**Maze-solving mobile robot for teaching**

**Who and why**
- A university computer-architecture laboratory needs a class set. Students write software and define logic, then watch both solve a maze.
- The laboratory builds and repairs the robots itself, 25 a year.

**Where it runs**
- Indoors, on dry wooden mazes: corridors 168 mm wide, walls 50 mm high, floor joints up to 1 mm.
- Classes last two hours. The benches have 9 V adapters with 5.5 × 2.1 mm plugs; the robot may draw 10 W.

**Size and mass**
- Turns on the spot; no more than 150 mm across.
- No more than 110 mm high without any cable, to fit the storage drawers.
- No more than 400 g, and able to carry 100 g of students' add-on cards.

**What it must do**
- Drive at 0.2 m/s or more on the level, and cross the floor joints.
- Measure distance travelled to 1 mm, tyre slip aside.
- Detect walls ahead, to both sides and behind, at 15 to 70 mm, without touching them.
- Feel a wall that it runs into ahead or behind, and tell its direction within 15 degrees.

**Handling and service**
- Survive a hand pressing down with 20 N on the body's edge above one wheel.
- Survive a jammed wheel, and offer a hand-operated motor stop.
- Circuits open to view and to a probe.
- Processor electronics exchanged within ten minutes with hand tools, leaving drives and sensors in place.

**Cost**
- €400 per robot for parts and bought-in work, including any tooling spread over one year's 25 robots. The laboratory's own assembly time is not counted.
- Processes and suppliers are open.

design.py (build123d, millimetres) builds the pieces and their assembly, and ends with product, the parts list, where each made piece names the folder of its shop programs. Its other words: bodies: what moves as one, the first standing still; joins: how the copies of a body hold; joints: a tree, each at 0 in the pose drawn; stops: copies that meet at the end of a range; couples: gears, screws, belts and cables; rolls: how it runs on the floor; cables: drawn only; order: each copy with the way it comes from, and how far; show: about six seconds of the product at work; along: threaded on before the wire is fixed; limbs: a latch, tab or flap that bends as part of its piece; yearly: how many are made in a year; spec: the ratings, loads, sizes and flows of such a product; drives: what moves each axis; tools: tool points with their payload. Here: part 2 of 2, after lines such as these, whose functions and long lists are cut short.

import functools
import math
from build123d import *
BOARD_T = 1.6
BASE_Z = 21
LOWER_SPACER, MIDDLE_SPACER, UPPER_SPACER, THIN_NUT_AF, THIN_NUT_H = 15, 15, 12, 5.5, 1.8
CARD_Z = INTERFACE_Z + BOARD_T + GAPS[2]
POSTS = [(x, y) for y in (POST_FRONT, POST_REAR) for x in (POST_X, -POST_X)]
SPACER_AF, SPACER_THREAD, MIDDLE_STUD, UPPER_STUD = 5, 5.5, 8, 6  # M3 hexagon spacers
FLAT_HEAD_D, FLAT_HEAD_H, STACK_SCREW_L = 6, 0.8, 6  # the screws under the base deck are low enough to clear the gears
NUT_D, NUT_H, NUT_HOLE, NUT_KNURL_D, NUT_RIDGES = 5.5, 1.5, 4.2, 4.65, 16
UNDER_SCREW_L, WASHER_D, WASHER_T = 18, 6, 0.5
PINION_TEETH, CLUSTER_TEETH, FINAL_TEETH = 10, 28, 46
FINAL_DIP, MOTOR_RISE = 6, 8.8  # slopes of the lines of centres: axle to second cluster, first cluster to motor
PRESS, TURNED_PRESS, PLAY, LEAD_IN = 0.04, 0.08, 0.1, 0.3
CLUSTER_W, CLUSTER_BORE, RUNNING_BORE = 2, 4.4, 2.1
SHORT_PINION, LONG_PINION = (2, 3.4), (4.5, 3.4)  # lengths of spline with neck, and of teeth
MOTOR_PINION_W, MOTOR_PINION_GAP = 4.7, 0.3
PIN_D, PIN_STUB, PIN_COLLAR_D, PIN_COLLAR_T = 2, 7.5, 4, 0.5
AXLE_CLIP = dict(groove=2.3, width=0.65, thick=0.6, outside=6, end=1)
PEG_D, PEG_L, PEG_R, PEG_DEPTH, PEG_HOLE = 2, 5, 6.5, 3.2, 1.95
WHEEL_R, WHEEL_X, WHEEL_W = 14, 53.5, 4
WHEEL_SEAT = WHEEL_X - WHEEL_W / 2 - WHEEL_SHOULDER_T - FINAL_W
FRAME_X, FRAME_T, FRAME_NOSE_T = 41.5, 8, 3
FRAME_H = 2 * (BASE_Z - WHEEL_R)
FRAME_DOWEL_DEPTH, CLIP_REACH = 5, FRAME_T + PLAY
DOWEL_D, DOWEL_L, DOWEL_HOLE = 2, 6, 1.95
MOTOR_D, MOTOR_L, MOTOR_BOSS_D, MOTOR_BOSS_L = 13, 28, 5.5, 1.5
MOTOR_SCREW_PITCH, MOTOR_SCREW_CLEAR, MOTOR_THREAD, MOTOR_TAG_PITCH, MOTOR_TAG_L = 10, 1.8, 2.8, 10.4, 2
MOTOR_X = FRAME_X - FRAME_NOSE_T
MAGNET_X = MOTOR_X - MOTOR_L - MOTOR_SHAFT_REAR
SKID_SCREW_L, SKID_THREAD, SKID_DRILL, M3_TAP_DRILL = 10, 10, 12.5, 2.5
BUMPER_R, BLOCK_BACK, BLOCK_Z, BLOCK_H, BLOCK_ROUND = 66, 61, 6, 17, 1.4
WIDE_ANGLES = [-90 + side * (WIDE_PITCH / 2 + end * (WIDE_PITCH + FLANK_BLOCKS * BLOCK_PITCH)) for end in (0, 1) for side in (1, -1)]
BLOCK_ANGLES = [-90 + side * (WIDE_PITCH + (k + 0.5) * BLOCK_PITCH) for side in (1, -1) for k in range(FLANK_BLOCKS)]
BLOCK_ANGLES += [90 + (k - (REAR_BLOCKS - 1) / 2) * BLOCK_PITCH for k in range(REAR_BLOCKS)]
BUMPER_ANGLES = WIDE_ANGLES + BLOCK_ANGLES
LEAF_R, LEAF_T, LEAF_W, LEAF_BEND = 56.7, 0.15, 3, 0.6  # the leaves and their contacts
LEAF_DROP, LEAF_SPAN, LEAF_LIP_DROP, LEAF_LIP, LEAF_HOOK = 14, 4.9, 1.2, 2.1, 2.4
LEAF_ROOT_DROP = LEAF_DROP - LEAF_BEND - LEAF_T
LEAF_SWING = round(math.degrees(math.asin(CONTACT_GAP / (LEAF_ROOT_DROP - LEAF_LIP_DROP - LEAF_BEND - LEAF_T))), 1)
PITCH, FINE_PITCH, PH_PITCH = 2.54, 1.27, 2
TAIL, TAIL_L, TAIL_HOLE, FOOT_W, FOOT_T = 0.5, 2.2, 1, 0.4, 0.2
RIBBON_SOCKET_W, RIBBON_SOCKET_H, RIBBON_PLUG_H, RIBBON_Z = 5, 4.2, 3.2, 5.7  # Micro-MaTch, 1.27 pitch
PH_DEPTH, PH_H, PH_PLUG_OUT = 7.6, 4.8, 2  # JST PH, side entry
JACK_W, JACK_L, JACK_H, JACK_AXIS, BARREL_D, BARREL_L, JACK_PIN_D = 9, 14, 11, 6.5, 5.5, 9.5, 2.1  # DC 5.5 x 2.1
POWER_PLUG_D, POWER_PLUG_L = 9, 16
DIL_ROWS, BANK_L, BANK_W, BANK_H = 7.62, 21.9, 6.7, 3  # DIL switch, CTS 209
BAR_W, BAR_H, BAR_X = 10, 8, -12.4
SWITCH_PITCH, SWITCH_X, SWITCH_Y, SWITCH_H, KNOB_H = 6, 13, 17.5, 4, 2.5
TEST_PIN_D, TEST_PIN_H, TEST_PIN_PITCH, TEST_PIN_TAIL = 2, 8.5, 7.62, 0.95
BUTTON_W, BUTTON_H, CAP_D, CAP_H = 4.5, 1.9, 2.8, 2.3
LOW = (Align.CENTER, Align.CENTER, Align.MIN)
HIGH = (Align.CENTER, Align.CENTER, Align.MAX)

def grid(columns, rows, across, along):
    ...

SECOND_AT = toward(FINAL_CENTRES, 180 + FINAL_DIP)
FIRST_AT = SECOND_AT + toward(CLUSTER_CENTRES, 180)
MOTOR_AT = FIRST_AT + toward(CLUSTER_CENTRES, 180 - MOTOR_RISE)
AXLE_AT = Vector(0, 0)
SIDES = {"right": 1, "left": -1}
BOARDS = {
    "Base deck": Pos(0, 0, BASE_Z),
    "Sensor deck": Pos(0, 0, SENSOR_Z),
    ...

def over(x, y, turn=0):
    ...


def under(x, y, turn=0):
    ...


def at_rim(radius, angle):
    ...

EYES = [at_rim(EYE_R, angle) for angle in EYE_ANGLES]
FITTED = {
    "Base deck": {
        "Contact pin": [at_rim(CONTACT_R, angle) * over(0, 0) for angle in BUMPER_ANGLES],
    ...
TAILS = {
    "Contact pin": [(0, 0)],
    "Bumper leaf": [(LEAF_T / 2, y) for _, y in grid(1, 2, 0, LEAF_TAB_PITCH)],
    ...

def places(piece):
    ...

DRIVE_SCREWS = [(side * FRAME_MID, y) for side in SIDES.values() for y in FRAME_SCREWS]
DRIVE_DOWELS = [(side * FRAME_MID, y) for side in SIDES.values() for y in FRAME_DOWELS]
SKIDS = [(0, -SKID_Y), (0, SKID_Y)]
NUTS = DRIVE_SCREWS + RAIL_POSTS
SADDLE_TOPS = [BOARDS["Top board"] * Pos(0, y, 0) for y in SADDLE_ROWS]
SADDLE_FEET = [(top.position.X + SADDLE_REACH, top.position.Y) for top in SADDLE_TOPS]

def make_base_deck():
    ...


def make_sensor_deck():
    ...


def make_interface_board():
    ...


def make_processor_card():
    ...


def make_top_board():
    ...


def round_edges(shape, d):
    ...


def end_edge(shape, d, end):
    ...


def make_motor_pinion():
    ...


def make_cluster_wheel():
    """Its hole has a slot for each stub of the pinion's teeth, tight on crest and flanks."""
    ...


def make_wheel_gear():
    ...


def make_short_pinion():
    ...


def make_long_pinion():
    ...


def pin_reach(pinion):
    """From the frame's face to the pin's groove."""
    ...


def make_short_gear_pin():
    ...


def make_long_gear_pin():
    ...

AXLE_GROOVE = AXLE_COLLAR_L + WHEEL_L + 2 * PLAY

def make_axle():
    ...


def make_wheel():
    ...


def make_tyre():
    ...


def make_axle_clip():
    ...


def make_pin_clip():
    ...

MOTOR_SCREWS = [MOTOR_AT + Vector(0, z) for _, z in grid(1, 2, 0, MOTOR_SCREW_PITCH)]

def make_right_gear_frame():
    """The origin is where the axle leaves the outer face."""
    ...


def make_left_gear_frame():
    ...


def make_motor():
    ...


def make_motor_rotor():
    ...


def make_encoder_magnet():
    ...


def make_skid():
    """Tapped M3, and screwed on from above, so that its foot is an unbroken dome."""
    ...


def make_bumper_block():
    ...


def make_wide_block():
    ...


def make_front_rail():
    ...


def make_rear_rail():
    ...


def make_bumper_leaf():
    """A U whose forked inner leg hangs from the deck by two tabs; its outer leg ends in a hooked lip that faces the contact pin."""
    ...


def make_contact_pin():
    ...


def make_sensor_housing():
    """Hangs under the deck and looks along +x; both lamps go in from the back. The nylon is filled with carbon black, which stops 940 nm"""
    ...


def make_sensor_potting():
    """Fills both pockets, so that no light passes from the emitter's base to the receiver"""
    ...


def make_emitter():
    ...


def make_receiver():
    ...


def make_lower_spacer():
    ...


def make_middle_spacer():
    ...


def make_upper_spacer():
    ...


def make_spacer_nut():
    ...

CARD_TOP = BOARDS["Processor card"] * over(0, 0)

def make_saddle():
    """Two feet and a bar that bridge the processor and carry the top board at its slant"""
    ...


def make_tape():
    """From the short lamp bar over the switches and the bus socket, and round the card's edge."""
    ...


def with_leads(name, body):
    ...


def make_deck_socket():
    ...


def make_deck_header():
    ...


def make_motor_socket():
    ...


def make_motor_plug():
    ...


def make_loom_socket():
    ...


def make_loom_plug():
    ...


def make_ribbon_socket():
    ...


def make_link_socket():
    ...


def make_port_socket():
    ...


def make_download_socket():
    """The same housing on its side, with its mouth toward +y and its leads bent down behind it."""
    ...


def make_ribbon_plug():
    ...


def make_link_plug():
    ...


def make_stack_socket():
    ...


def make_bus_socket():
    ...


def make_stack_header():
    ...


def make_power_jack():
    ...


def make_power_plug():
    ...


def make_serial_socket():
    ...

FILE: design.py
def lamp_bar(name):
    segments = len(TAILS[name]) // 2
    with BuildPart() as body:
        Box(BAR_W, segments * PITCH - PLAY, BAR_H, align=LOW)
        with Locations((0, 0, BAR_H)), GridLocations(0, PITCH, 1, segments):
            Box(5, 1.7, 0.2, align=HIGH, mode=Mode.SUBTRACT)
    return with_leads(name, body.part)


def make_long_lamp_bar():
    return lamp_bar("Long lamp bar")


def make_short_lamp_bar():
    return lamp_bar("Short lamp bar")


def make_resistor_network():
    with BuildPart() as body:
        Box(2.4, 9 * PITCH, 5, align=LOW)
        fillet(body.edges().group_by(Axis.Z)[-1], 0.9)
    return with_leads("Resistor network", body.part)


def make_slide_switch():
    with BuildPart() as body:
        Box(8.6, 4.3, SWITCH_H, align=LOW)
        with Locations((0, 0, SWITCH_H)):
            Box(4.4, 2, 0.5, align=HIGH, mode=Mode.SUBTRACT)
        with Locations((1.2, 0, 0)):
            Box(2, 2, SWITCH_H + KNOB_H, align=LOW)
    return with_leads("Slide switch", body.part)


def make_switch_bank():
    with BuildPart() as body:
        Box(BANK_L, BANK_W, BANK_H, align=LOW)
        with GridLocations(PITCH, 0, 8, 1):
            Box(1.2, DIL_ROWS + TAIL, BANK_H / 2, align=LOW)
        with Locations((0, 0, BANK_H)), GridLocations(PITCH, 0, 8, 1):
            Box(1.4, 3.2, 0.8, align=HIGH, mode=Mode.SUBTRACT)
            Box(1.4, 1.6, 0.8, align=(Align.CENTER, Align.MIN, Align.MAX))
    return with_leads("Switch bank", body.part)


def make_button():
    with BuildPart() as body:
        Box(BUTTON_W, BUTTON_W, BUTTON_H, align=LOW)
        with Locations((0, 0, BUTTON_H)):
            Cylinder(CAP_D / 2, 1, align=HIGH, mode=Mode.SUBTRACT)
    return with_leads("Button", body.part)


def make_button_plunger():
    with BuildPart() as plunger:
        with Locations((0, 0, BUTTON_H - 1)):
            Cylinder(CAP_D / 2, CAP_H + 1, align=LOW)
        fillet(end_edge(plunger, CAP_D, -1), 0.5)
    return plunger.part


def make_jumper():
    """A header of two pins with its shunt pushed on."""
    with BuildPart() as body:
        Box(2 * PITCH - PLAY, PITCH, TEST_PIN_H, align=LOW)
        with Locations((0, 0, TEST_PIN_H)):
            Box(1, PITCH, 1, align=HIGH, mode=Mode.SUBTRACT)
        with Locations((0, 0, PITCH)), GridLocations(0, PITCH, 1, 2):
            Box(2 * PITCH, 0.6, 0.3, mode=Mode.SUBTRACT)
    return with_leads("Jumper", body.part)


def make_test_pin():
    with BuildPart() as body:
        Cylinder(TEST_PIN_D / 2, TEST_PIN_H, align=LOW)
        fillet(end_edge(body, TEST_PIN_D, -1), LEAD_IN)
        with Locations((0, 0, TEST_PIN_H)):
            Cylinder(0.5, 5, align=HIGH, mode=Mode.SUBTRACT)
        Cylinder(TEST_PIN_TAIL / 2, TAIL_L, align=HIGH)
    return body.part


def make_test_loop():
    with BuildPart() as body:
        Cylinder(1.3, 3.4, align=LOW)
        with Locations(Plane.XZ), Locations((0, 3.8)):
            Torus(0.8, 0.2)
    return with_leads("Test loop", body.part)


# ---------------------------------------------------------------- standard fasteners

def screw(d, length, head_d, head_h, recess):
    """The origin is under the head. A pan head with a cross, or a cap head with a hexagon of that size."""
    with BuildPart() as part:
        Cylinder(head_d / 2, head_h, align=LOW)
        with BuildSketch(Plane.XY.offset(head_h)):
            if recess == "cross":
                Rectangle(head_d * 0.5, d * 0.22)
                Rectangle(d * 0.22, head_d * 0.5)
            else:
                RegularPolygon(recess / 2, 6, major_radius=False)
        extrude(amount=-head_h * 0.55, mode=Mode.SUBTRACT)
        fillet(end_edge(part, head_d, -1), head_h * (0.5 if recess == "cross" else 0.1))
        Cylinder(d / 2, length, align=HIGH)
        chamfer(end_edge(part, d, 0), d * 0.12)
    return part.part


def make_deck_screw():
    plain = screw(3, UNDER_SCREW_L, 5.6, 2.4, "cross")
    with BuildPart() as part:
        add(plain)
        Cylinder(WASHER_D / 2, WASHER_T, align=HIGH)
    return part.part


def make_deck_nut():
    """The knurl cuts into the laminate; the screw pulls the flange against it."""
    with BuildPart() as nut:
        Cylinder(NUT_D / 2, NUT_H, align=LOW)
        Cylinder((NUT_HOLE + PRESS) / 2, NUT_H, align=HIGH)
        chamfer([end_edge(nut, NUT_HOLE + PRESS, 0), end_edge(nut, NUT_D, -1)], LEAD_IN)
        with BuildSketch():
            with PolarLocations(NUT_HOLE / 2 - PLAY, NUT_RIDGES):
                RegularPolygon((NUT_KNURL_D - NUT_HOLE) / 2 + PLAY, 3)
        extrude(amount=LEAD_IN - NUT_H)
        Cylinder(3 / 2, 2 * NUT_H, mode=Mode.SUBTRACT)
    return nut.part


def make_card_screw():
    return screw(3, STACK_SCREW_L, 5.6, 2.4, "cross")


def make_skid_screw():
    return screw(3, SKID_SCREW_L, 5.6, 2.4, "cross")


def make_spacer_screw():
    """Its socket reaches through the thin head into the shank."""
    with BuildPart() as part:
        Cylinder(FLAT_HEAD_D / 2, FLAT_HEAD_H, align=LOW)
        Cylinder(3 / 2, STACK_SCREW_L, align=HIGH)
        chamfer([end_edge(part, FLAT_HEAD_D, -1), end_edge(part, 3, 0)], LEAD_IN)
        with BuildSketch(Plane.XY.offset(FLAT_HEAD_H)):
            RegularPolygon(1.5 / 2, 6, major_radius=False)
        extrude(amount=-2, mode=Mode.SUBTRACT)
    return part.part


def make_motor_screw():
    return screw(1.6, 5, 3, 1.6, 1.5)


def make_saddle_screw():
    return screw(2.2, 6.5, 4, 1.6, "cross")


def dowel(d, length):
    """A grooved pin, drawn without its three ridges"""
    with BuildPart() as pin:
        Cylinder(d / 2, length, align=LOW)
        chamfer(round_edges(pin, d), d / 10)
    return pin.part


def make_frame_dowel():
    return dowel(DOWEL_D, DOWEL_L)


def make_wheel_peg():
    return dowel(PEG_D, PEG_L)


# ---------------------------------------------------------------- places

def on_shaft(centre, x, aim=0):
    """The right and the left place on a shaft, x from the middle, with the first tooth aimed so."""
    return [Plane((side * x, centre.X, WHEEL_R + centre.Y), x_dir=(0, 1, 0), z_dir=(side, 0, 0)).location * Rot(0, 0, side * aim) for side in SIDES.values()]


def meshed(aim, teeth, line, other_teeth):
    """The aim of a gear that meshes, along that line of centres, with one that is aimed so."""
    return line + 180 + (180 - (aim - line) * teeth) / other_teeth


def copies(piece, count):
    return [f"{piece}-{k + 1}" for k in range(count)]


def fitted_copies(board, piece):
    before = sum(len(FITTED[other].get(piece, [])) for other in list(FITTED)[:list(FITTED).index(board)])
    return [f"{piece}-{before + k + 1}" for k in range(len(FITTED[board][piece]))]


def point(place, x=0, y=0, z=0):
    return [round(v, 3) for v in (place * Pos(x, y, z)).position]


def way(place, x=0, y=0, z=0):
    return [round(v, 4) for v in (place * Pos(x, y, z)).position - place.position]


FIRST_X = FRAME_X + PIN_COLLAR_T + PLAY + SHORT_PINION[0]
SECOND_X = FRAME_X + PIN_COLLAR_T + PLAY + LONG_PINION[0]
SECOND_AIM = FINAL_DIP
WHEEL_AIM = meshed(SECOND_AIM, PINION_TEETH, FINAL_DIP, FINAL_TEETH)
FIRST_AIM = meshed(SECOND_AIM, CLUSTER_TEETH, 180, PINION_TEETH)
MOTOR_AIM = meshed(FIRST_AIM, CLUSTER_TEETH, 180 - MOTOR_RISE, PINION_TEETH)
BLOCKS = [at_rim(BLOCK_BACK, angle) * Pos(0, 0, BLOCK_Z) for angle in BUMPER_ANGLES]

if __name__ == "__main__":
    part = functools.cache(lambda make: make())
    assembly = Compound(children=[
        BOARDS["Base deck"] * make_base_deck(),  # Base deck-1
        BOARDS["Sensor deck"] * make_sensor_deck(),  # Sensor deck-1
        BOARDS["Interface board"] * make_interface_board(),  # Interface board-1
        BOARDS["Processor card"] * make_processor_card(),  # Processor card-1
        BOARDS["Top board"] * make_top_board(),  # Top board-1
        *[BOARDS["Base deck"] * under(*post) * part(make_spacer_screw) for post in POSTS],  # Spacer screw
        *[BOARDS["Base deck"] * over(*post) * part(make_lower_spacer) for post in POSTS],  # Lower spacer
        *[BOARDS["Sensor deck"] * over(*post) * part(make_spacer_nut) for post in POSTS],  # Spacer nut
        *[BOARDS["Sensor deck"] * over(*post) * Pos(0, 0, THIN_NUT_H) * part(make_middle_spacer) for post in POSTS],  # Middle spacer
        *[BOARDS["Interface board"] * over(*post) * part(make_upper_spacer) for post in POSTS],  # Upper spacer
        *[BOARDS["Processor card"] * over(*post) * part(make_card_screw) for post in POSTS[2:]],  # Card screw
        Pos(FRAME_X, 0, WHEEL_R) * make_right_gear_frame(),  # Right gear frame-1
        Pos(-FRAME_X, 0, WHEEL_R) * make_left_gear_frame(),  # Left gear frame-1
        *[Pos(x, y, BASE_Z + BOARD_T - PLAY - DOWEL_L) * part(make_frame_dowel) for x, y in DRIVE_DOWELS],  # Frame dowel
        *[BOARDS["Base deck"] * over(*spot) * part(make_deck_nut) for spot in NUTS],  # Deck nut
        *[Pos(0, 0, BASE_Z - FRAME_H - WASHER_T) * under(*spot) * part(make_deck_screw) for spot in NUTS],  # Deck screw
        make_front_rail(),  # Front rail-1
        make_rear_rail(),  # Rear rail-1
        *[Pos(x, y, BASE_Z) * part(make_skid) for x, y in SKIDS],  # Skid
        *[BOARDS["Base deck"] * over(*spot) * part(make_skid_screw) for spot in SKIDS],  # Skid screw
        *[at * part(make_motor) for at in on_shaft(MOTOR_AT, MOTOR_X)],  # Motor
        *[at * part(make_motor_rotor) for at in on_shaft(MOTOR_AT, MOTOR_X)],  # Motor rotor
        *[at * part(make_encoder_magnet) for at in on_shaft(MOTOR_AT, MAGNET_X)],  # Encoder magnet
        *[at * part(make_motor_screw) for centre in MOTOR_SCREWS for at in on_shaft(centre, FRAME_X)],  # Motor screw
        *[at * Rot(180, 0, 0) * part(make_motor_pinion) for at in on_shaft(MOTOR_AT, FRAME_X + MOTOR_PINION_GAP + MOTOR_PINION_W, MOTOR_AIM)],  # Motor pinion
        *[at * part(make_short_pinion) for at in on_shaft(FIRST_AT, FIRST_X, FIRST_AIM)],  # Short pinion
        *[at * part(make_long_pinion) for at in on_shaft(SECOND_AT, SECOND_X, SECOND_AIM)],  # Long pinion
        *[at * part(make_cluster_wheel) for at in on_shaft(FIRST_AT, FIRST_X - CLUSTER_W, FIRST_AIM)],  # Cluster wheel
        *[at * part(make_cluster_wheel) for at in on_shaft(SECOND_AT, SECOND_X - CLUSTER_W, SECOND_AIM)],  # Cluster wheel
        *[at * part(make_short_gear_pin) for at in on_shaft(FIRST_AT, FRAME_X)],  # Short gear pin
        *[at * part(make_long_gear_pin) for at in on_shaft(SECOND_AT, FRAME_X)],  # Long gear pin
        *[at * part(make_axle) for at in on_shaft(AXLE_AT, FRAME_X)],  # Axle
        *[at * part(make_wheel) for at in on_shaft(AXLE_AT, WHEEL_SEAT, WHEEL_AIM)],  # Wheel
        *[at * part(make_wheel_gear) for at in on_shaft(AXLE_AT, WHEEL_SEAT, WHEEL_AIM)],  # Wheel gear
        *[at * Pos(PEG_R, 0, PLAY) * part(make_wheel_peg) for at in on_shaft(AXLE_AT, WHEEL_SEAT, WHEEL_AIM)],  # Wheel peg
        *[at * part(make_tyre) for at in on_shaft(AXLE_AT, WHEEL_X)],  # Tyre
        *[at * part(make_axle_clip) for x in (AXLE_GROOVE, -CLIP_REACH - AXLE_CLIP["thick"]) for at in on_shaft(AXLE_AT, FRAME_X + x, 90)],  # Axle clip
        *[at * part(make_pin_clip) for centre, pinion in ((FIRST_AT, SHORT_PINION), (SECOND_AT, LONG_PINION)) for at in on_shaft(centre, FRAME_X + pin_reach(pinion), 90)],  # Pin clip
        *[at * part(make_bumper_leaf) for at in places("Bumper leaf")],  # Bumper leaf
        *[at * part(make_contact_pin) for at in places("Contact pin")],  # Contact pin
        *[at * part(make_wide_block) for at in BLOCKS[:len(WIDE_ANGLES)]],  # Wide block
        *[at * part(make_bumper_block) for at in BLOCKS[len(WIDE_ANGLES):]],  # Bumper block
        *[at * part(make_sensor_housing) for at in places("Emitter")],  # Sensor housing
        *[at * part(make_emitter) for at in places("Emitter")],  # Emitter
        *[at * part(make_receiver) for at in places("Receiver")],  # Receiver
        *[at * part(make_sensor_potting) for at in places("Emitter")],  # Sensor potting
        *[at * part(make_deck_socket) for at in places("Deck socket")],  # Deck socket
        *[at * part(make_deck_header) for at in places("Deck header")],  # Deck header
        *[at * part(make_motor_socket) for at in places("Motor socket")],  # Motor socket
        *[at * part(make_motor_plug) for at in places("Motor socket")],  # Motor plug
        *[at * part(make_loom_socket) for at in places("Loom socket")],  # Loom socket
        *[at * part(make_loom_plug) for at in places("Loom socket")],  # Loom plug
        *[at * part(make_link_socket) for at in places("Link socket")],  # Link socket
        *[at * part(make_link_plug) for at in places("Link socket")],  # Link plug
        *[at * part(make_ribbon_socket) for at in places("Ribbon socket")],  # Ribbon socket
        *[at * part(make_ribbon_plug) for at in places("Ribbon socket")],  # Ribbon plug
        *[at * part(make_port_socket) for at in places("Port socket")],  # Port socket
        *[at * part(make_download_socket) for at in places("Download socket")],  # Download socket
        *[at * part(make_serial_socket) for at in places("Serial socket")],  # Serial socket
        *[at * part(make_stack_socket) for at in places("Stack socket")],  # Stack socket
        *[at * part(make_stack_header) for at in places("Stack header")],  # Stack header
        *[at * part(make_bus_socket) for at in places("Bus socket")],  # Bus socket
        *[at * part(make_power_jack) for at in places("Power jack")],  # Power jack
        *[at * part(make_power_plug) for at in places("Power jack")],  # Power plug
        *[at * part(make_button) for at in places("Button")],  # Button
        *[at * part(make_button_plunger) for at in places("Button")],  # Button plunger
        *[at * part(make_switch_bank) for at in places("Switch bank")],  # Switch bank
        *[at * part(make_slide_switch) for at in places("Slide switch")],  # Slide switch
        *[at * part(make_long_lamp_bar) for at in places("Long lamp bar")],  # Long lamp bar
        *[at * part(make_short_lamp_bar) for at in places("Short lamp bar")],  # Short lamp bar
        *[at * part(make_resistor_network) for at in places("Resistor network")],  # Resistor network
        *[at * part(make_test_pin) for at in places("Test pin")],  # Test pin
        *[at * part(make_test_loop) for at in places("Test loop")],  # Test loop
        *[at * part(make_jumper) for at in places("Jumper")],  # Jumper
        CARD_TOP * make_saddle(),  # Saddle-1
        *[BOARDS["Processor card"] * under(*foot) * part(make_saddle_screw) for foot in SADDLE_FEET],  # Saddle screw
        *[top * over(0, 0) * part(make_saddle_screw) for top in SADDLE_TOPS],  # Saddle screw
        CARD_TOP * make_tape(),  # Tape-1
    ])


# ---------------------------------------------------------------- product

def made(name, material, finish, **more):
    return {name: {"folder": name.lower().replace(" ", "_"), "material": material, "finish": finish, **more}}


def bought(name, what, finish=None, material=None, grams=None, **more):
    known = {key: value for key, value in (("finish", finish), ("material", material), ("grams", grams)) if value}
    return {name: {"bought": what, **known, **more}}


def thread(male, d, pitch, start, end, y=0):
    return {"male": male, "d": d, "pitch": pitch, "from": [0, y, start], "to": [0, y, end]}


def spacer_threads(length, stud=0):
    return [thread(False, 3, 0.5, length, length - SPACER_THREAD), thread(True, 3, 0.5, 0, -stud) if stud else thread(False, 3, 0.5, 0, SPACER_THREAD)]


ACETAL, PINION_STOCK, STAINLESS, NYLON = "acetal (POM)", "PA6", "stainless steel 303", "PA6-GF30"
GREEN, WHITE, BLACK, GREY, RED = "#1f5a24 plastic", "#e6e8d4 plastic", "#1c1c1e plastic", "#3f3e3c plastic", "#d5301c plastic"
MOTOR = "DC motor 13 x 28, 6 V, 12 ohm, 7800 rpm free, 3.5 mN m and 0.5 A at stall, shaft 1.5 at both ends, knurled in front"
BUTTON = "tactile switch 4.5 x 4.5, 12 V 50 mA"
PIECES = {
    **{name: spec for board in BOARDS for name, spec in made(board, "FR4", GREEN).items()},
    **made("Right gear frame", ACETAL, BLACK),
    **made("Left gear frame", ACETAL, BLACK),
    **made("Motor pinion", PINION_STOCK, WHITE),
    **made("Short pinion", PINION_STOCK, WHITE),
    **made("Long pinion", PINION_STOCK, WHITE),
    **made("Cluster wheel", ACETAL, WHITE),
    **made("Wheel gear", ACETAL, "#a8211c plastic"),
    **made("Wheel", ACETAL, "#333234 plastic"),
    **made("Skid", ACETAL, BLACK),
    **made("Short gear pin", STAINLESS, "stainless steel"),
    **made("Long gear pin", STAINLESS, "stainless steel"),
    **made("Axle", STAINLESS, "stainless steel"),
    **made("Bumper leaf", "phosphor bronze", "gold", flexible=True),
    **made("Bumper block", "PA12", GREY),
    **made("Wide block", "PA12", GREY),
    **made("Front rail", "PA12", BLACK),
    **made("Rear rail", "PA12", BLACK),
    **made("Sensor housing", "PA12", "#302e2c plastic"),
    **made("Saddle", "PA12", BLACK),
    **bought("Motor", MOTOR, "nickel", "steel", 17, threads=[thread(False, 1.6, 0.35, 0, -MOTOR_THREAD, y) for _, y in grid(1, 2, 0, MOTOR_SCREW_PITCH)]),
    **bought("Motor rotor", MOTOR, "stainless steel", "steel", 0.6),
    **bought("Encoder magnet", "plastic-bonded magnet disc 10 x 2, six poles on its rim, sold to push on a 1.5 shaft", BLACK, "ferrite", 0.6),
    **bought("Tyre", "O-ring NBR 70, 22 x 2, drawn stretched on its wheel", "black rubber", "rubber NBR", 0.3),
    **bought("Axle clip", "DIN6799 2.3", "blackened steel"),
    **bought("Pin clip", "DIN6799 1.5", "stainless steel"),
    **bought("Wheel peg", "grooved pin DIN 1473, 2 x 5", "stainless steel", "steel", 0.12),
    **bought("Frame dowel", "half-length grooved pin DIN 1472, 2 x 6", "stainless steel", "steel", 0.14),
    **bought("Deck screw", "pan head screw M3 x 18 with captive spring washer and locking patch, DIN 6900", "blackened steel", "steel", 1.3, threads=[thread(True, 3, 0.5, -WASHER_T, -UNDER_SCREW_L)]),
    **bought("Deck nut", "broaching nut M3 for circuit boards, knurled shank, for a 4.2 hole", "blackened steel", "steel", 0.3, threads=[thread(False, 3, 0.5, NUT_H, -NUT_H)]),
    **bought("Card screw", f"ISO7045 M3x{STACK_SCREW_L}"),  # these, the motor and spacer screws and the spacers go in with removable thread lock
    **bought("Skid screw", f"ISO7045 M3x{SKID_SCREW_L}", "blackened steel"),
    **bought("Spacer screw", "ultra-low head socket screw M3 x 6, head 6 x 0.8", "blackened steel", "steel", 0.45, threads=[thread(True, 3, 0.5, 0, -STACK_SCREW_L)]),
    **bought("Spacer nut", "thin hexagon nut M3, 1.8 high", "nickel", "brass", 0.3, threads=[thread(False, 3, 0.5, 0, THIN_NUT_H)]),
    **bought("Motor screw", "ISO4762 M1.6x5"),
    **bought("Saddle screw", "TAPPING 2.2x6.5", "blackened steel"),
    **bought("Lower spacer", "hexagon spacer M3 x 15, tapped at both ends, 5 across flats", "nickel", "brass", 2.1, threads=spacer_threads(LOWER_SPACER)),
    **bought("Middle spacer", "hexagon spacer M3 x 15, male and female, 5 across flats", "nickel", "brass", 2.8, threads=spacer_threads(MIDDLE_SPACER, MIDDLE_STUD)),
    **bought("Upper spacer", "hexagon spacer M3 x 12, male and female, 5 across flats", "nickel", "brass", 2.2, threads=spacer_threads(UPPER_SPACER, UPPER_STUD)),
    **bought("Contact pin", "gold-plated nail-head board pin 0.95 x 6", "gold", "brass", 0.04),
    **bought("Test pin", "gold-plated hollow test pin 2 x 8.5", "gold", "brass", 0.2),
    **bought("Test loop", "miniature test point with red bead", "#b3261c plastic", NYLON, 0.1),
    **bought("Emitter", "infrared emitter 5 mm, 940 nm, 100 mA, short body", "gloss black paint", "epoxy", 0.3),
    **bought("Receiver", "phototransistor 3 mm with daylight filter, SFH309FA", "gloss black paint", "epoxy", 0.15),
    **bought("Sensor potting", "opaque black epoxy potting paste", BLACK, "epoxy", 0.2),
    **bought("Jumper", "pin header 1 x 2, 2.54 pitch, with shunt, 3 A", BLACK, NYLON, 0.2),
    **bought("Deck socket", "pin socket 2 x 5, 2.54 pitch, 3 A", BLACK, NYLON, 0.9),
    **bought("Deck header", "stacking pin header 2 x 5, 2.54 pitch, 3 A", BLACK, NYLON, 1.1),
    **bought("Motor socket", "JST PH socket, 2 ways, side entry, 2 A", WHITE, NYLON, 0.2),
    **bought("Motor plug", "JST PH plug, 2 ways, 2 A", WHITE, NYLON, 0.2),
    **bought("Loom socket", "JST PH socket, 4 ways, side entry, 2 A", BLACK, NYLON, 0.4),
    **bought("Loom plug", "JST PH plug, 4 ways, 2 A", BLACK, NYLON, 0.4),
    **bought("Link socket", "Micro-MaTch socket, 16 ways, surface mount, 1 A", RED, NYLON, 0.9),
    **bought("Link plug", "Micro-MaTch ribbon plug, 16 ways, 1 A", RED, NYLON, 0.8),
    **bought("Ribbon socket", "Micro-MaTch socket, 20 ways, surface mount, 1 A", RED, NYLON, 1.1),
    **bought("Ribbon plug", "Micro-MaTch ribbon plug, 20 ways, 1 A", RED, NYLON, 1),
    **bought("Port socket", "Micro-MaTch socket, 4 ways, surface mount, 1 A", RED, NYLON, 0.3),
    **bought("Download socket", "Micro-MaTch socket, 6 ways, side entry, 1 A", RED, NYLON, 0.4),
    **bought("Serial socket", "modular socket 4P4C with two pegs, Evercom 5301", BLACK, NYLON, 2),
    **bought("Stack socket", "board-to-board socket 2 x 13, 1.27 pitch, 1 A", "#2e2e30 plastic", NYLON, 1.3),
    **bought("Stack header", "board-to-board header 2 x 13, 1.27 pitch, 1 A", "#2e2e30 plastic", NYLON, 0.9),
    **bought("Bus socket", "board-to-board socket 2 x 20, 1.27 pitch, 1 A", "#2e2e30 plastic", NYLON, 2),
    **bought("Power jack", "DC power socket 5.5 x 2.1 for boards, DC-005, three flat lugs, 24 V 2.5 A", BLACK, NYLON, 1.6),
    **bought("Power plug", "moulded DC plug 5.5 x 2.1 of the 9 V 1.5 A tether", BLACK, "PVC", 3),
    **bought("Button", BUTTON, "#77787a plastic", NYLON, 0.1),
    **bought("Button plunger", BUTTON, "#1f6fb5 plastic", NYLON, 0.02),
    **bought("Switch bank", "low-profile DIL switch, 8 ways, rows 7.62 apart, 24 V 25 mA", "#bdb596 plastic", NYLON, 0.8),
    **bought("Slide switch", "slide switch 8.6 x 4.3, 30 V 0.2 A", BLACK, NYLON, 0.4),
    **bought("Long lamp bar", "LED bar, 10 red segments, 2 V 20 mA", "#c9c7c0 plastic", "epoxy", 2.6),
    **bought("Short lamp bar", "LED bar, 8 red segments, 2 V 20 mA", "#c9c7c0 plastic", "epoxy", 2.1),
    **bought("Resistor network", "SIL resistor network 8 x 330 ohm, one common lead", "#b52c1e plastic", "epoxy", 0.5),
    **bought("Tape", "crepe masking tape 19 wide", "#dccb94 paint", "card", 0.2, flexible=True),  # paper with a rubber adhesive
}

LEAVES = copies("Bumper leaf", len(BUMPER_ANGLES))
BLOCK_COPIES = copies("Wide block", len(WIDE_ANGLES)) + copies("Bumper block", len(BLOCK_ANGLES))
PLUGS = {"Motor": 2, "Loom": 2, "Link": 2, "Ribbon": 2}
STAGE, FINAL_STAGE = CLUSTER_TEETH / PINION_TEETH, FINAL_TEETH / PINION_TEETH

bodies, joints, couples, drives, drive_steps = {"chassis": []}, [], [], [], []
joins = [[copy, f"{board}-1", "solder"] for board in FITTED for piece in FITTED[board] for copy in fitted_copies(board, piece)]
joins += [[block, leaf, "glue"] for block, leaf in zip(BLOCK_COPIES, LEAVES)]
joins += [[nut, "Base deck-1", "press"] for nut in copies("Deck nut", len(NUTS))]
joins += [[housing, "Sensor deck-1", "glue"] for housing in copies("Sensor housing", len(EYES))]
joins += [[potting, housing, "glue"] for potting, housing in zip(copies("Sensor potting", len(EYES)), copies("Sensor housing", len(EYES)))]
# Plugs hold by the friction of their contacts and come out by hand; a snagged tether pulls out
joins += [[f"{kind} plug-{k + 1}", f"{kind} socket-{k + 1}", "press"] for kind, count in PLUGS.items() for k in range(count)]
joins += [["Power plug-1", "Power jack-1", "press"], ["Tape-1", "Short lamp bar-1", "glue"], ["Tape-1", "Processor card-1", "glue"]]

for n, (name, side) in enumerate(SIDES.items(), 1):
    frame, out, back = f"{name.title()} gear frame-1", [side, 0, 0], [-side, 0, 0]
    dowels = [f"Frame dowel-{2 * n - 1}", f"Frame dowel-{2 * n}"]
    shafts = {
        f"{name} wheel": (AXLE_AT, WHEEL_X, [f"Wheel-{n}", f"Wheel gear-{n}", f"Wheel peg-{n}", f"Tyre-{n}"]),
        f"{name} second cluster": (SECOND_AT, SECOND_X, [f"Long pinion-{n}", f"Cluster wheel-{n + 2}"]),
        f"{name} first cluster": (FIRST_AT, FIRST_X, [f"Short pinion-{n}", f"Cluster wheel-{n}"]),
        f"{name} rotor": (MOTOR_AT, MOTOR_X - MOTOR_L / 2, [f"Motor rotor-{n}", f"Motor pinion-{n}", f"Encoder magnet-{n}"]),
    }
    for shaft, (centre, x, members) in shafts.items():
        bodies[shaft] = members
        joints.append({"name": shaft, "type": "hinge", "on": "chassis", "moves": shaft, "at": [side * x, centre.X, WHEEL_R + centre.Y], "axis": [1, 0, 0]})
        joins += [[member, members[0], "press"] for member in members[1:]]  # the tyre is stretched into its groove
    joins += [[pin, frame, "press"] for pin in [f"Axle-{n}", f"Short gear pin-{n}", f"Long gear pin-{n}", *dowels]]
    joins += [[f"Wheel peg-{n}", f"Wheel gear-{n}", "press"], [f"Axle clip-{n}", f"Axle-{n}", "snap"], [f"Axle clip-{n + 2}", f"Axle-{n}", "snap"],
              [f"Pin clip-{n}", f"Short gear pin-{n}", "snap"], [f"Pin clip-{n + 2}", f"Long gear pin-{n}", "snap"]]
    couples += [
        {"follows": f"{name} second cluster", "drive": f"{name} wheel", "ratio": -FINAL_STAGE, "between": [f"Long pinion-{n}", f"Wheel gear-{n}"]},
        {"follows": f"{name} first cluster", "drive": f"{name} second cluster", "ratio": -STAGE, "between": [f"Short pinion-{n}", f"Cluster wheel-{n + 2}"]},
        {"follows": f"{name} rotor", "drive": f"{name} first cluster", "ratio": -STAGE, "between": [f"Motor pinion-{n}", f"Cluster wheel-{n}"]},
    ]
    # On the 5 V rail the motor gives 1 mN m at work, 2.8 at stall (for 0.3 s, until the limiter acts) and 6500 rpm free; the train is 36 to 1 at 70 per cent
    drives.append({"joint": f"{name} wheel", "by": [f"Motor-{n}", f"Motor rotor-{n}"], "rated": 0.025, "peak": 0.07, "speed": 1000, "brake": False})
    drive_steps += [
        {"group": f"{name} motor", "steps": [
            {"put": [f"Motor-{n}", f"Motor rotor-{n}"]},
            {"put": [f"Encoder magnet-{n}"], "from": back, "travel": 8}]},
        {"group": f"{name} first cluster", "steps": [{"put": [f"Short pinion-{n}"]}, {"put": [f"Cluster wheel-{n}"], "from": back, "travel": 8}]},
        {"group": f"{name} second cluster", "steps": [{"put": [f"Long pinion-{n}"]}, {"put": [f"Cluster wheel-{n + 2}"], "from": back, "travel": 10}]},
        {"group": f"{name} wheel", "steps": [
            {"put": [f"Wheel-{n}"]},
            {"put": [f"Wheel gear-{n}"], "from": back, "travel": 8},
            {"put": [f"Wheel peg-{n}"], "from": back, "travel": 8},
            {"put": [f"Tyre-{n}"], "from": out, "travel": 8}]},
        {"group": f"{name} drive", "steps": [
            {"put": [frame]},
            {"put": dowels, "from": [0, 0, 1], "travel": 10},
            {"put": [f"Axle-{n}", f"Short gear pin-{n}", f"Long gear pin-{n}"], "from": out, "travel": 12},
            {"put": [f"@{name} motor"], "from": back, "travel": 16},
            {"put": [f"Motor screw-{n}", f"Motor screw-{n + 2}"], "from": out, "travel": 12},
            {"put": [f"Motor pinion-{n}"], "from": out, "travel": 10},
            {"put": [f"@{name} first cluster"], "from": out, "travel": 20},
            {"put": [f"@{name} second cluster"], "from": out, "travel": 20},
            {"put": [f"Pin clip-{n}", f"Pin clip-{n + 2}", f"Axle clip-{n + 2}"], "from": [0, 0, -1], "travel": 14},
            {"put": [f"@{name} wheel"], "from": out, "travel": 16},
            {"put": [f"Axle clip-{n}"], "from": [0, 0, -1], "travel": 18}]},
        {"put": [f"@{name} drive"], "from": [0, 0, -1], "travel": 30},
        {"put": [f"Deck screw-{2 * n - 1}", f"Deck screw-{2 * n}"], "from": [0, 0, -1], "travel": 24},
    ]


def fitting_steps(board, skip=()):
    """The board, then what is soldered to it, each from its own face."""
    steps = [{"put": [f"{board}-1"]}]
    for piece, row in FITTED[board].items():
        if piece in skip:
            continue
        names, outward = fitted_copies(board, piece), way(BOARDS[board] * row[0], z=-1 if piece == "Bumper leaf" else 1)
        if piece == "Button":
            steps += [{"put": [name, name.replace("Button", "Button plunger")], "from": outward, "travel": 20} for name in names]
        else:
            steps.append({"put": names, "from": outward, "travel": 20})
    return steps


def plug_in(kind, k, along):
    return {"put": [f"{kind} plug-{k}"], "from": way(places(f"{kind} socket")[k - 1], *along), "travel": 8}


UP, DOWN, SLANT = [0, 0, 1], [0, 0, -1], way(BOARDS["Top board"], z=1)
eye_steps = [step for k, eye in enumerate(EYES, 1) for step in (
    {"group": f"sensor {k}", "steps": [
        {"put": [f"Sensor housing-{k}"]},
        {"put": [f"Receiver-{k}"], "from": way(eye, x=-1), "travel": 14},
        {"put": [f"Emitter-{k}"], "from": way(eye, x=-1), "travel": 14},
        {"put": [f"Sensor potting-{k}"], "in_place": "poured"}]},
    {"put": [f"@sensor {k}"], "from": DOWN, "travel": 10})]
order = [
    {"put": ["Base deck-1"]},
    {"put": copies("Deck nut", len(NUTS)), "from": UP, "travel": 8},
    *fitting_steps("Base deck")[1:],
    {"put": copies("Lower spacer", 4), "from": UP, "travel": 10},
    {"put": copies("Spacer screw", 4), "from": DOWN, "travel": 20},
    *drive_steps,
    {"put": copies("Skid", 2), "from": DOWN, "travel": 25},
    {"put": copies("Skid screw", 2), "from": UP, "travel": 20},
    plug_in("Motor", 1, (0, -1, 0)), plug_in("Motor", 2, (0, -1, 0)),
    *[{"put": [block], "from": way(at, x=1), "travel": 10} for block, at in zip(BLOCK_COPIES, BLOCKS)],
    {"put": ["Front rail-1", "Rear rail-1"], "from": DOWN, "travel": 25},
    {"put": copies("Deck screw", len(NUTS))[len(DRIVE_SCREWS):], "from": DOWN, "travel": 30},
    {"group": "sensor deck", "steps": [*fitting_steps("Sensor deck", skip=("Emitter", "Receiver")), *eye_steps]},
    {"put": ["@sensor deck"], "from": UP, "travel": 25},
    *[step for k in range(1, 5) for step in (
        {"group": f"column {k}", "steps": [{"put": [f"Middle spacer-{k}"]}, {"put": [f"Spacer nut-{k}"], "from": DOWN, "travel": 10}]},
        {"put": [f"@column {k}"], "from": UP, "travel": 15})],
    # The 64 mm ribbon is plugged into the open sensor deck, then pinched into the front edge of the interface board while that is held 40 above its spacers
    plug_in("Link", 1, (0, 0, 1)),
    {"group": "interface board", "steps": [*fitting_steps("Interface board"), plug_in("Link", 2, (0, 0, 1))]},
    {"put": ["@interface board"], "from": UP, "travel": 20},
    {"put": copies("Upper spacer", 4), "from": UP, "travel": 20},
    plug_in("Loom", 1, (0, -1, 0)), plug_in("Loom", 2, (0, -1, 0)),
    {"group": "processor card", "steps": [
        *fitting_steps("Processor card"),
        plug_in("Ribbon", 1, (0, 0, 1)),
        {"put": ["Saddle-1"], "from": UP, "travel": 20},
        {"put": ["Saddle screw-1", "Saddle screw-2"], "from": DOWN, "travel": 15}]},
    {"put": ["@processor card"], "from": UP, "travel": 20},
    {"put": copies("Card screw", 2), "from": UP, "travel": 20},  # at the rear; the stacking connectors hold the front down on its spacers
    {"group": "top board", "steps": fitting_steps("Top board")},
    {"put": ["@top board"], "from": SLANT, "travel": 15},
    {"put": ["Saddle screw-3", "Saddle screw-4"], "from": SLANT, "travel": 16},
    plug_in("Ribbon", 2, (0, 0, 1)),
    {"put": ["Tape-1"], "in_place": "wound"},  # laid on and pressed down by hand
    {"put": ["Power plug-1"], "from": [0, 1, 0], "travel": 14},
]

# Each leaf is a normally open contact, gold on gold, unloaded at rest and soldered in a ring jig. A wall moves the block straight in: the inner leg bends,
# the lip meets the pin after 0.5 mm, and the outer leg gives for 0.5 more. The limb swings about the outer leg's foot, up to the contact
limbs = [{"name": f"bumper {k}", "of": leaf, "with": [block], "range": [0, LEAF_SWING],
          "box": [[LEAF_SPAN / 2, -LEAF_W, -LEAF_ROOT_DROP], [2 * LEAF_SPAN, LEAF_W, 0]],
          "at": point(at, LEAF_SPAN - LEAF_T / 2, 0, -LEAF_ROOT_DROP), "axis": way(at, y=-1)}
         for k, (leaf, block, at) in enumerate(zip(LEAVES, BLOCK_COPIES, places("Bumper leaf")), 1)]
stops = [{"joint": f"bumper {k}", "at": LEAF_SWING, "between": [f"bumper {k}", pin]} for k, pin in enumerate(copies("Contact pin", len(LEAVES)), 1)]


def lead(d, finish, *through):
    return {"d": d, "finish": finish, "through": [["chassis", *step] for step in through]}


RAINBOW = ["#6b3a22", "#c8261c", "#f07818", "#e8c820", "#3c9a3c", "#2858b8", "#8858b0", "#8a8a8a", "#eeeeee", "#181818"]


def ribbon(ways, start, end, via):
    """via gives the way between the two plugs. The flat cable is drawn as its wires side by side"""
    wires = []
    for k, (x, _) in enumerate(grid(ways, 1, FINE_PITCH, 0)):
        ends = [point(plug, x * way(plug, x=1)[0] / abs(way(plug, x=1)[0]), -RIBBON_SOCKET_W / 2, RIBBON_Z) for plug in (start, end)]
        wires.append(lead(1.2, RAINBOW[k % 10] + " plastic", [ends[0], way(start, y=-1)], *via(*ends), [ends[1], way(end, y=1)]))
    return wires


def ph_wire(socket, ways, k):
    return point(socket, (k - (ways - 1) / 2) * PH_PITCH, -PH_DEPTH / 2 - PH_PLUG_OUT, PH_H / 2)


def loom_wire(k, colour):
    low, high = ph_wire(places("Loom socket")[0], 4, k), ph_wire(places("Loom socket")[1], 4, 3 - k)
    radius = (high[2] - low[2]) / 2
    return lead(1.5, colour, [low, [1, 0, 0]], [[low[0] + radius + 1, low[1], low[2] + radius], [0, 0, 1]], [high, [-1, 0, 0]])


def motor_wires(n, side):
    socket, tag_x = places("Motor socket")[n], side * (MOTOR_X - MOTOR_L - MOTOR_TAG_L / 2)
    inner, outer = sorted((ph_wire(socket, 2, k) for k in range(2)), key=lambda at: abs(at[0]))
    near, far = (MOTOR_AT.X + sign * (MOTOR_TAG_PITCH / 2 + 0.2) for sign in (1, -1))
    return [lead(1, "#c8261c plastic", [outer, [0, -1, 0]], [[tag_x, near, WHEEL_R], [0, -1, 0]]),
            lead(1, BLACK, [inner, [0, -1, 0]], [[tag_x - side, near + 5, WHEEL_R - 2], [0, -0.6, -0.8]], [[tag_x - side, MOTOR_AT.X, WHEEL_R - 8], [0, -1, 0]],
                 [[tag_x, far, WHEEL_R - 0.8], [0, 0, 1]])]


TETHER = [(-26, 60, 76), (-27, 61, 88), (-32, 61, 95), (-42, 61, 95), (-57, 61, 90.5), (-69, 61, 100), (-79, 64, 110),
          (-91, 72, 111), (-98, 81, 105), (-94, 83, 95), (-85, 83, 82), (-79, 83, 66), (-68, 84, 25), (-50, 88, 4), (-25, 94, 1.5), (0, 98, 1.5)]

# Supply and signals:
# 9 V, 1.5 A    tether > power jack > 1.5 A resettable fuse > reverse-polarity transistor > step-down converter on the interface board
# 5 V, 2 A      converter > right stacking connector > processor card (0.6 A); red and orange loom wires, black return > sensor deck
#               (emitters, 0.22 A) > deck connectors > two MOSFET bridges on the base deck (1.5 A each)
# 3.3 V, 0.3 A  one regulator on each of the four main boards; the top board takes the card's over the 20-way ribbon
# 1.2 V, 0.25 A regulator on the card > processor core; the chip starts from its own flash when a supervisor lets go of its reset
# Motors        bridge A and B > motor sockets > a red and a black wire to each motor (0.41 A at stall); there are no brakes
#               a shunt and a comparator on each bridge hold the mean current under 0.19 A, so a jammed motor takes under 1 W
# Encoders      two Hall latches over each magnet > deck connectors > 16-way ribbon > left stacking connector > processor
# Bumper        26 leaves and pins > four shift registers on the base deck > the same way
# Infrared      six pairs > amplifiers and converter on the sensor deck > 16-way ribbon
# Stop          the slide switch or the button on the interface board, or 45 ms without a pulse from the processor, drops the yellow wire and both bridges short their motors
cables = [
    *ribbon(20, *places("Ribbon socket"), lambda low, high: [[[(low[0] + high[0]) / 2, high[1] - 6.5, (low[2] + high[2]) / 2 - 0.5], [0.15, 0, 1]]]),
    *ribbon(16, *places("Link socket"), lambda low, high: [[[low[0], 0, low[2] - 3.6], [0, -1, 0]], [[low[0], high[1] - 2, low[2] - 3.6], [0, -1, 0]], [[low[0], high[1] - 6.6, low[2] + 1], [0, 0, 1]]]),
    *[loom_wire(k, colour + " plastic") for k, colour in enumerate(("#c8261c", "#f07818", "#e8b820", "#181818"))],
    *[wire for n, side in enumerate(SIDES.values()) for wire in motor_wires(n, side)],
    lead(3, "black rubber", [point(places("Power jack")[0], 0, -JACK_L / 2 - POWER_PLUG_L, JACK_AXIS), [0, 1, 0]], *[[list(at)] for at in TETHER]),
]

NOSE, TAIL_END = ("bumper 1", "bumper 2"), ("bumper 18", "bumper 19")
product = {
    "name": "Maze robot",
    "yearly": 25,
    "pieces": PIECES,
    "bodies": bodies,
    "joins": joins,
    "joints": joints,
    "couples": couples,
    "drives": drives,
    "limbs": limbs,
    "stops": stops,
    "rolls": {"along": [0, -1, 0], "wheels": [["right wheel", "Tyre-1"], ["left wheel", "Tyre-2"]]},
    "tools": [{"on": "Processor card-1", "at": [0, 0, CARD_Z + BOARD_T], "payload_kg": 0.1}],  # further cards on the bus sockets
    "cables": cables,
    "order": order,
    "show": [
        {"light": True, "seconds": 0.3},
        {"move": {"roll": 110}, "seconds": 1.5},
        {"move": dict.fromkeys(NOSE, LEAF_SWING), "seconds": 0.25},
        {"move": dict.fromkeys(NOSE, 0), "seconds": 0.25},
        {"move": {"roll": -60}, "seconds": 2.2},
        {"move": dict.fromkeys(TAIL_END, LEAF_SWING), "seconds": 0.25},
        {"move": dict.fromkeys(TAIL_END, 0), "seconds": 0.25},
        {"move": {"roll": 0}, "seconds": 1},
    ],
    "spec": {"grams": 315, "size": [None, None, 99], "volts": 9, "watts": 10},
}
